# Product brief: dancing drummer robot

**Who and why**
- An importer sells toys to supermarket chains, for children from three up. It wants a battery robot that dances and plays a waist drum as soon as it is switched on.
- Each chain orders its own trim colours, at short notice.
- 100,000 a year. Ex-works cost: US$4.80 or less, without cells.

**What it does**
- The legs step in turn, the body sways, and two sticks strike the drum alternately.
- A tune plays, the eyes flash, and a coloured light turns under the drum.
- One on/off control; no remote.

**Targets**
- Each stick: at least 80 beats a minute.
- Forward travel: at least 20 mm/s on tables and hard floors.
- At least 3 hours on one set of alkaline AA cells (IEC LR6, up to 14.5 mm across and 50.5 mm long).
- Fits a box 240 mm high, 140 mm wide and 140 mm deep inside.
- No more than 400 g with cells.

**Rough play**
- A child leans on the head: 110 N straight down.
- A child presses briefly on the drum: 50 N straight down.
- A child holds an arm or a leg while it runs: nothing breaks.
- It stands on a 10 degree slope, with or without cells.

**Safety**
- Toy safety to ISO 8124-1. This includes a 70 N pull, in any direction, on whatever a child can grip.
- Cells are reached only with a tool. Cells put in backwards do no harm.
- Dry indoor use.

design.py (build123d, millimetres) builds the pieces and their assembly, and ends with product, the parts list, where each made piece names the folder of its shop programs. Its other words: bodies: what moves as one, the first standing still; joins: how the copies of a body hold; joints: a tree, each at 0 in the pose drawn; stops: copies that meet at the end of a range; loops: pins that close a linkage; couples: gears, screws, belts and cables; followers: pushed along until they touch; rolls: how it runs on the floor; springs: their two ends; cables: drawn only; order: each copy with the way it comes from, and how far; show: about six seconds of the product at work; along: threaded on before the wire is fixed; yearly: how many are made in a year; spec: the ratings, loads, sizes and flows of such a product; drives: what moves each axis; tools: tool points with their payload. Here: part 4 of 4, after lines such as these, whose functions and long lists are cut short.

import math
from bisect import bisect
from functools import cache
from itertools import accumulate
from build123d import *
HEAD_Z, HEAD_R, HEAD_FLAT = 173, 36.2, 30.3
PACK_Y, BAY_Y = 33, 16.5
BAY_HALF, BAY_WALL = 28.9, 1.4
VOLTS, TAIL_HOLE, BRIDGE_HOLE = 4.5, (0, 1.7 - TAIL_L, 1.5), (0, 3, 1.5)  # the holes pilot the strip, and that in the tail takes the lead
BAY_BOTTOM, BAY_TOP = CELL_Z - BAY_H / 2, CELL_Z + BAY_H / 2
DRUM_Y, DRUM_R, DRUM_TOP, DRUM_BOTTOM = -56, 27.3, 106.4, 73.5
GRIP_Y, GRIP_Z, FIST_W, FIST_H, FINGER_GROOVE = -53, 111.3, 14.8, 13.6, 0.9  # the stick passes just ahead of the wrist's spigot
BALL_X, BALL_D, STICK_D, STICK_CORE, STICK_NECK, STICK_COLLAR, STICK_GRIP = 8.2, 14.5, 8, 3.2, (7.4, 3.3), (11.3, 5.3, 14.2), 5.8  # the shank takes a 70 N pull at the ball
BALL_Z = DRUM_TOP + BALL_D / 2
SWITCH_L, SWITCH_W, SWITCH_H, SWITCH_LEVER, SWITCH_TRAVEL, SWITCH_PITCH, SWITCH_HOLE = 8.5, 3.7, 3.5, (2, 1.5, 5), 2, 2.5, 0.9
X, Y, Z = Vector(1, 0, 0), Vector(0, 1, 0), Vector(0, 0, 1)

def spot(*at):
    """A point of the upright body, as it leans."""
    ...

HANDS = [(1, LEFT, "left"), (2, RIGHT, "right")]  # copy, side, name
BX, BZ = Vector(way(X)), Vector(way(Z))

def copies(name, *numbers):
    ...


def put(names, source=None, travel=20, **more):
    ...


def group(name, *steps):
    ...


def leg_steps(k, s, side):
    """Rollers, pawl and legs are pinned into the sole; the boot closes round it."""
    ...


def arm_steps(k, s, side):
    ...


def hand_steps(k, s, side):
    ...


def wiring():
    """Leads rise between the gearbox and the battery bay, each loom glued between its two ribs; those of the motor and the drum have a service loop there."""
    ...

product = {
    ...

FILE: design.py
    "rolls": {"along": [0, -1, 0], "wheels": [[f"{side} {end} roller", f"Tyre-{2 * k - 1 + n}"] for k, s, side in HANDS for n, end in enumerate(("front", "rear"))]},

    # At 4.5 V through 72:1. The speed is that of the dance, which takes about 0.012 N m; it falls to 280 at the rated torque, and the clutch lets go at the peak.
    "drives": [{"joint": "crank", "by": ["Motor-1", "Motor shaft-1"], "rated": 0.035, "peak": 0.044, "speed": 420}],
    "tools": [{"on": f"Stick half-{2 * k}", "at": spot(s * BALL_X, GRIP_Y, BALL_Z), "payload_kg": 0} for k, s, side in HANDS],
    # One rail: three AA cells, 4.5 V, 0.45 A at most, by the battery plug through a resettable fuse of 0.5 A, a MOSFET against reversed cells and the slide switch.
    # Motor, 0.25 A: the melody chip starts and stops it with the tune through a MOSFET, by the motor plug; a diode on the board and a capacitor on its tabs.
    # Speaker, 32 ohm, 0.1 A peak: the melody chip's transistor and a series resistor, by the head plug. Two visor LEDs: the chip's flash output, by the head plug.
    # Light board, three LEDs, 50 mA: the chip flashes it to the beat through a second MOSFET, by the drum plug. There are no sensors, encoders or brakes.
    "cables": wiring(),
    "order": [
        group("crank", put("Crankshaft-1"), *(put(name, BX, 45) for name in ("Clutch spring-1", "Output gear-1", "Clutch crown-1"))),
        group("motor", put(["Motor-1", "Motor shaft-1"]), put("Pinion-1", -BX), put("Motor capacitor-1", BX)),
        group("dome shaft", put("Dome shaft-1"), put("Dome pinion-1", Y), put("Dome pinion-2", -Y)),
        put("Left gearbox half-1"), put([*copies("Gear axle", 1, 2, 3), "Shoulder shaft-1"], -BX, 40),
        # The motor's plug is passed out through the case's wall as the motor goes in
        *(put(name, -BX, 60) for name in ("@motor", "@dome shaft", "@crank", "Third gear-1", "Second gear-1", "First gear-1")),
        put("Right gearbox half-1", -BX, 40), put(copies("Gearbox screw", 1, 2, 3), BX, 35),
        *(put(f"Crank disc-{k}", BX * s) for k, s, side in HANDS), put(copies("Pushrod", 1, 2), BZ, 50), put(copies("Arm spring", 1, 2), BZ, 30),
        put("Right yoke half-1", -X, 40), put("Left yoke half-1", X, 40), put(copies("Yoke screw", 1, 2), X, 40),
        *(step for hand in HANDS for step in leg_steps(*hand)),
        *(step for hand in HANDS for step in arm_steps(*hand)),
        group("board", put("Main board-1"), put(["Switch body-1", "Switch lever-1"], Y), put(["Four-way socket-1", *copies("Two-way socket", 1, 2, 3)], -Y)),
        group("left bridge", put("Bridge contact-1"), put("Contact spring-2", -BX)),
        group("right bridge", put("Bridge contact-2"), put("Contact spring-3", BX)),
        group("minus contact", put("End contact-2"), put("Contact spring-1", BX)),
        group("liner", put("Head liner-1"), put("Reflector-1", -Y), put(copies("Visor LED", 1, 2), Y)),
        group("head back", put("Head back-1"), put("Speaker-1", -Y, 50)),
        group("head", put("Head front-1"), put("Visor-1", Y, 40), put("@liner", Y, 40), put("@head back", Y, 30), put(copies("Head screw", 1, 2, 3), Y, 55),
              *(put(f"{name}-{k}", BX * s) for k, s, side in HANDS for name in ("Ear", "Ear stud"))),
        # The light board's lead is laid in the shell's notch before the base shuts it; its plug goes through the chest as the drum goes on
        group("drum", put("Drum shell-1"), put("Light board-1", -BZ), put(copies("Light screw", 1, 2), -BZ), put("Dome crown-1", BZ, 45), put("Dome-1", -BZ), put("Dome screw-1", BZ, 50),
              put("Drum base-1", -BZ, 35), put("Drum top-1", BZ)),
        group("front", put("Torso front-1"), put(["Left chest panel-1", "Right chest panel-1"], -Y), put("@drum", -Y), put(copies("Drum screw", 1, 2, 3, 4), Y, 35)),
        put("@front", -Y, 70),
        group("back", put("Torso back-1"), *(put(name, Y, 25) for name in ("End contact-1", "@left bridge", "@right bridge", "@minus contact")), put("@board", -Y, 40), put(copies("Board screw", 1, 2), -Y, 35),
              put("@head", -Y, 60), put(["Four-way plug-1", *copies("Two-way plug", 1, 2, 3)], -Y, 30)),
        put("@back", Y, 40), put(copies("Torso screw", 1, 2, 3, 4), Y, 45),
        *(step for hand in HANDS for step in hand_steps(*hand)),
        put(copies("Cell", 1, 2, 3), Y, 25), put("Retaining washer-1", Y),
        put("Battery door-1", BZ + Y * 0.3, 15, turn={"at": spot(0, PACK_Y, BAY_BOTTOM - BAY_WALL), "axis": list(-BX), "angle": 15}),
        put("Door screw-1", Y),
    ],
    "show": [{"move": {"switch": SWITCH_TRAVEL}, "seconds": 0.6}, {"light": True, "seconds": 0.8}, {"move": {"crank": 1800, "roll": 150}, "seconds": 4.4, "steady": True}],
    "spec": {"volts": VOLTS, "grams": 310, "size": [124, 122, 210], "run_hours": 3,
             "loads": [{"on": "Head front-1", "newtons": 110, "way": [0, 0, -1], "at": spot(0, -2, HEAD_Z + HEAD_R)},  # a child leans on the helmet
                       {"on": "Drum top-1", "newtons": 50, "way": [0, 0, -1], "at": spot(0, DRUM_Y, DRUM_TOP)}]},  # or holds the body and presses on the drum
}
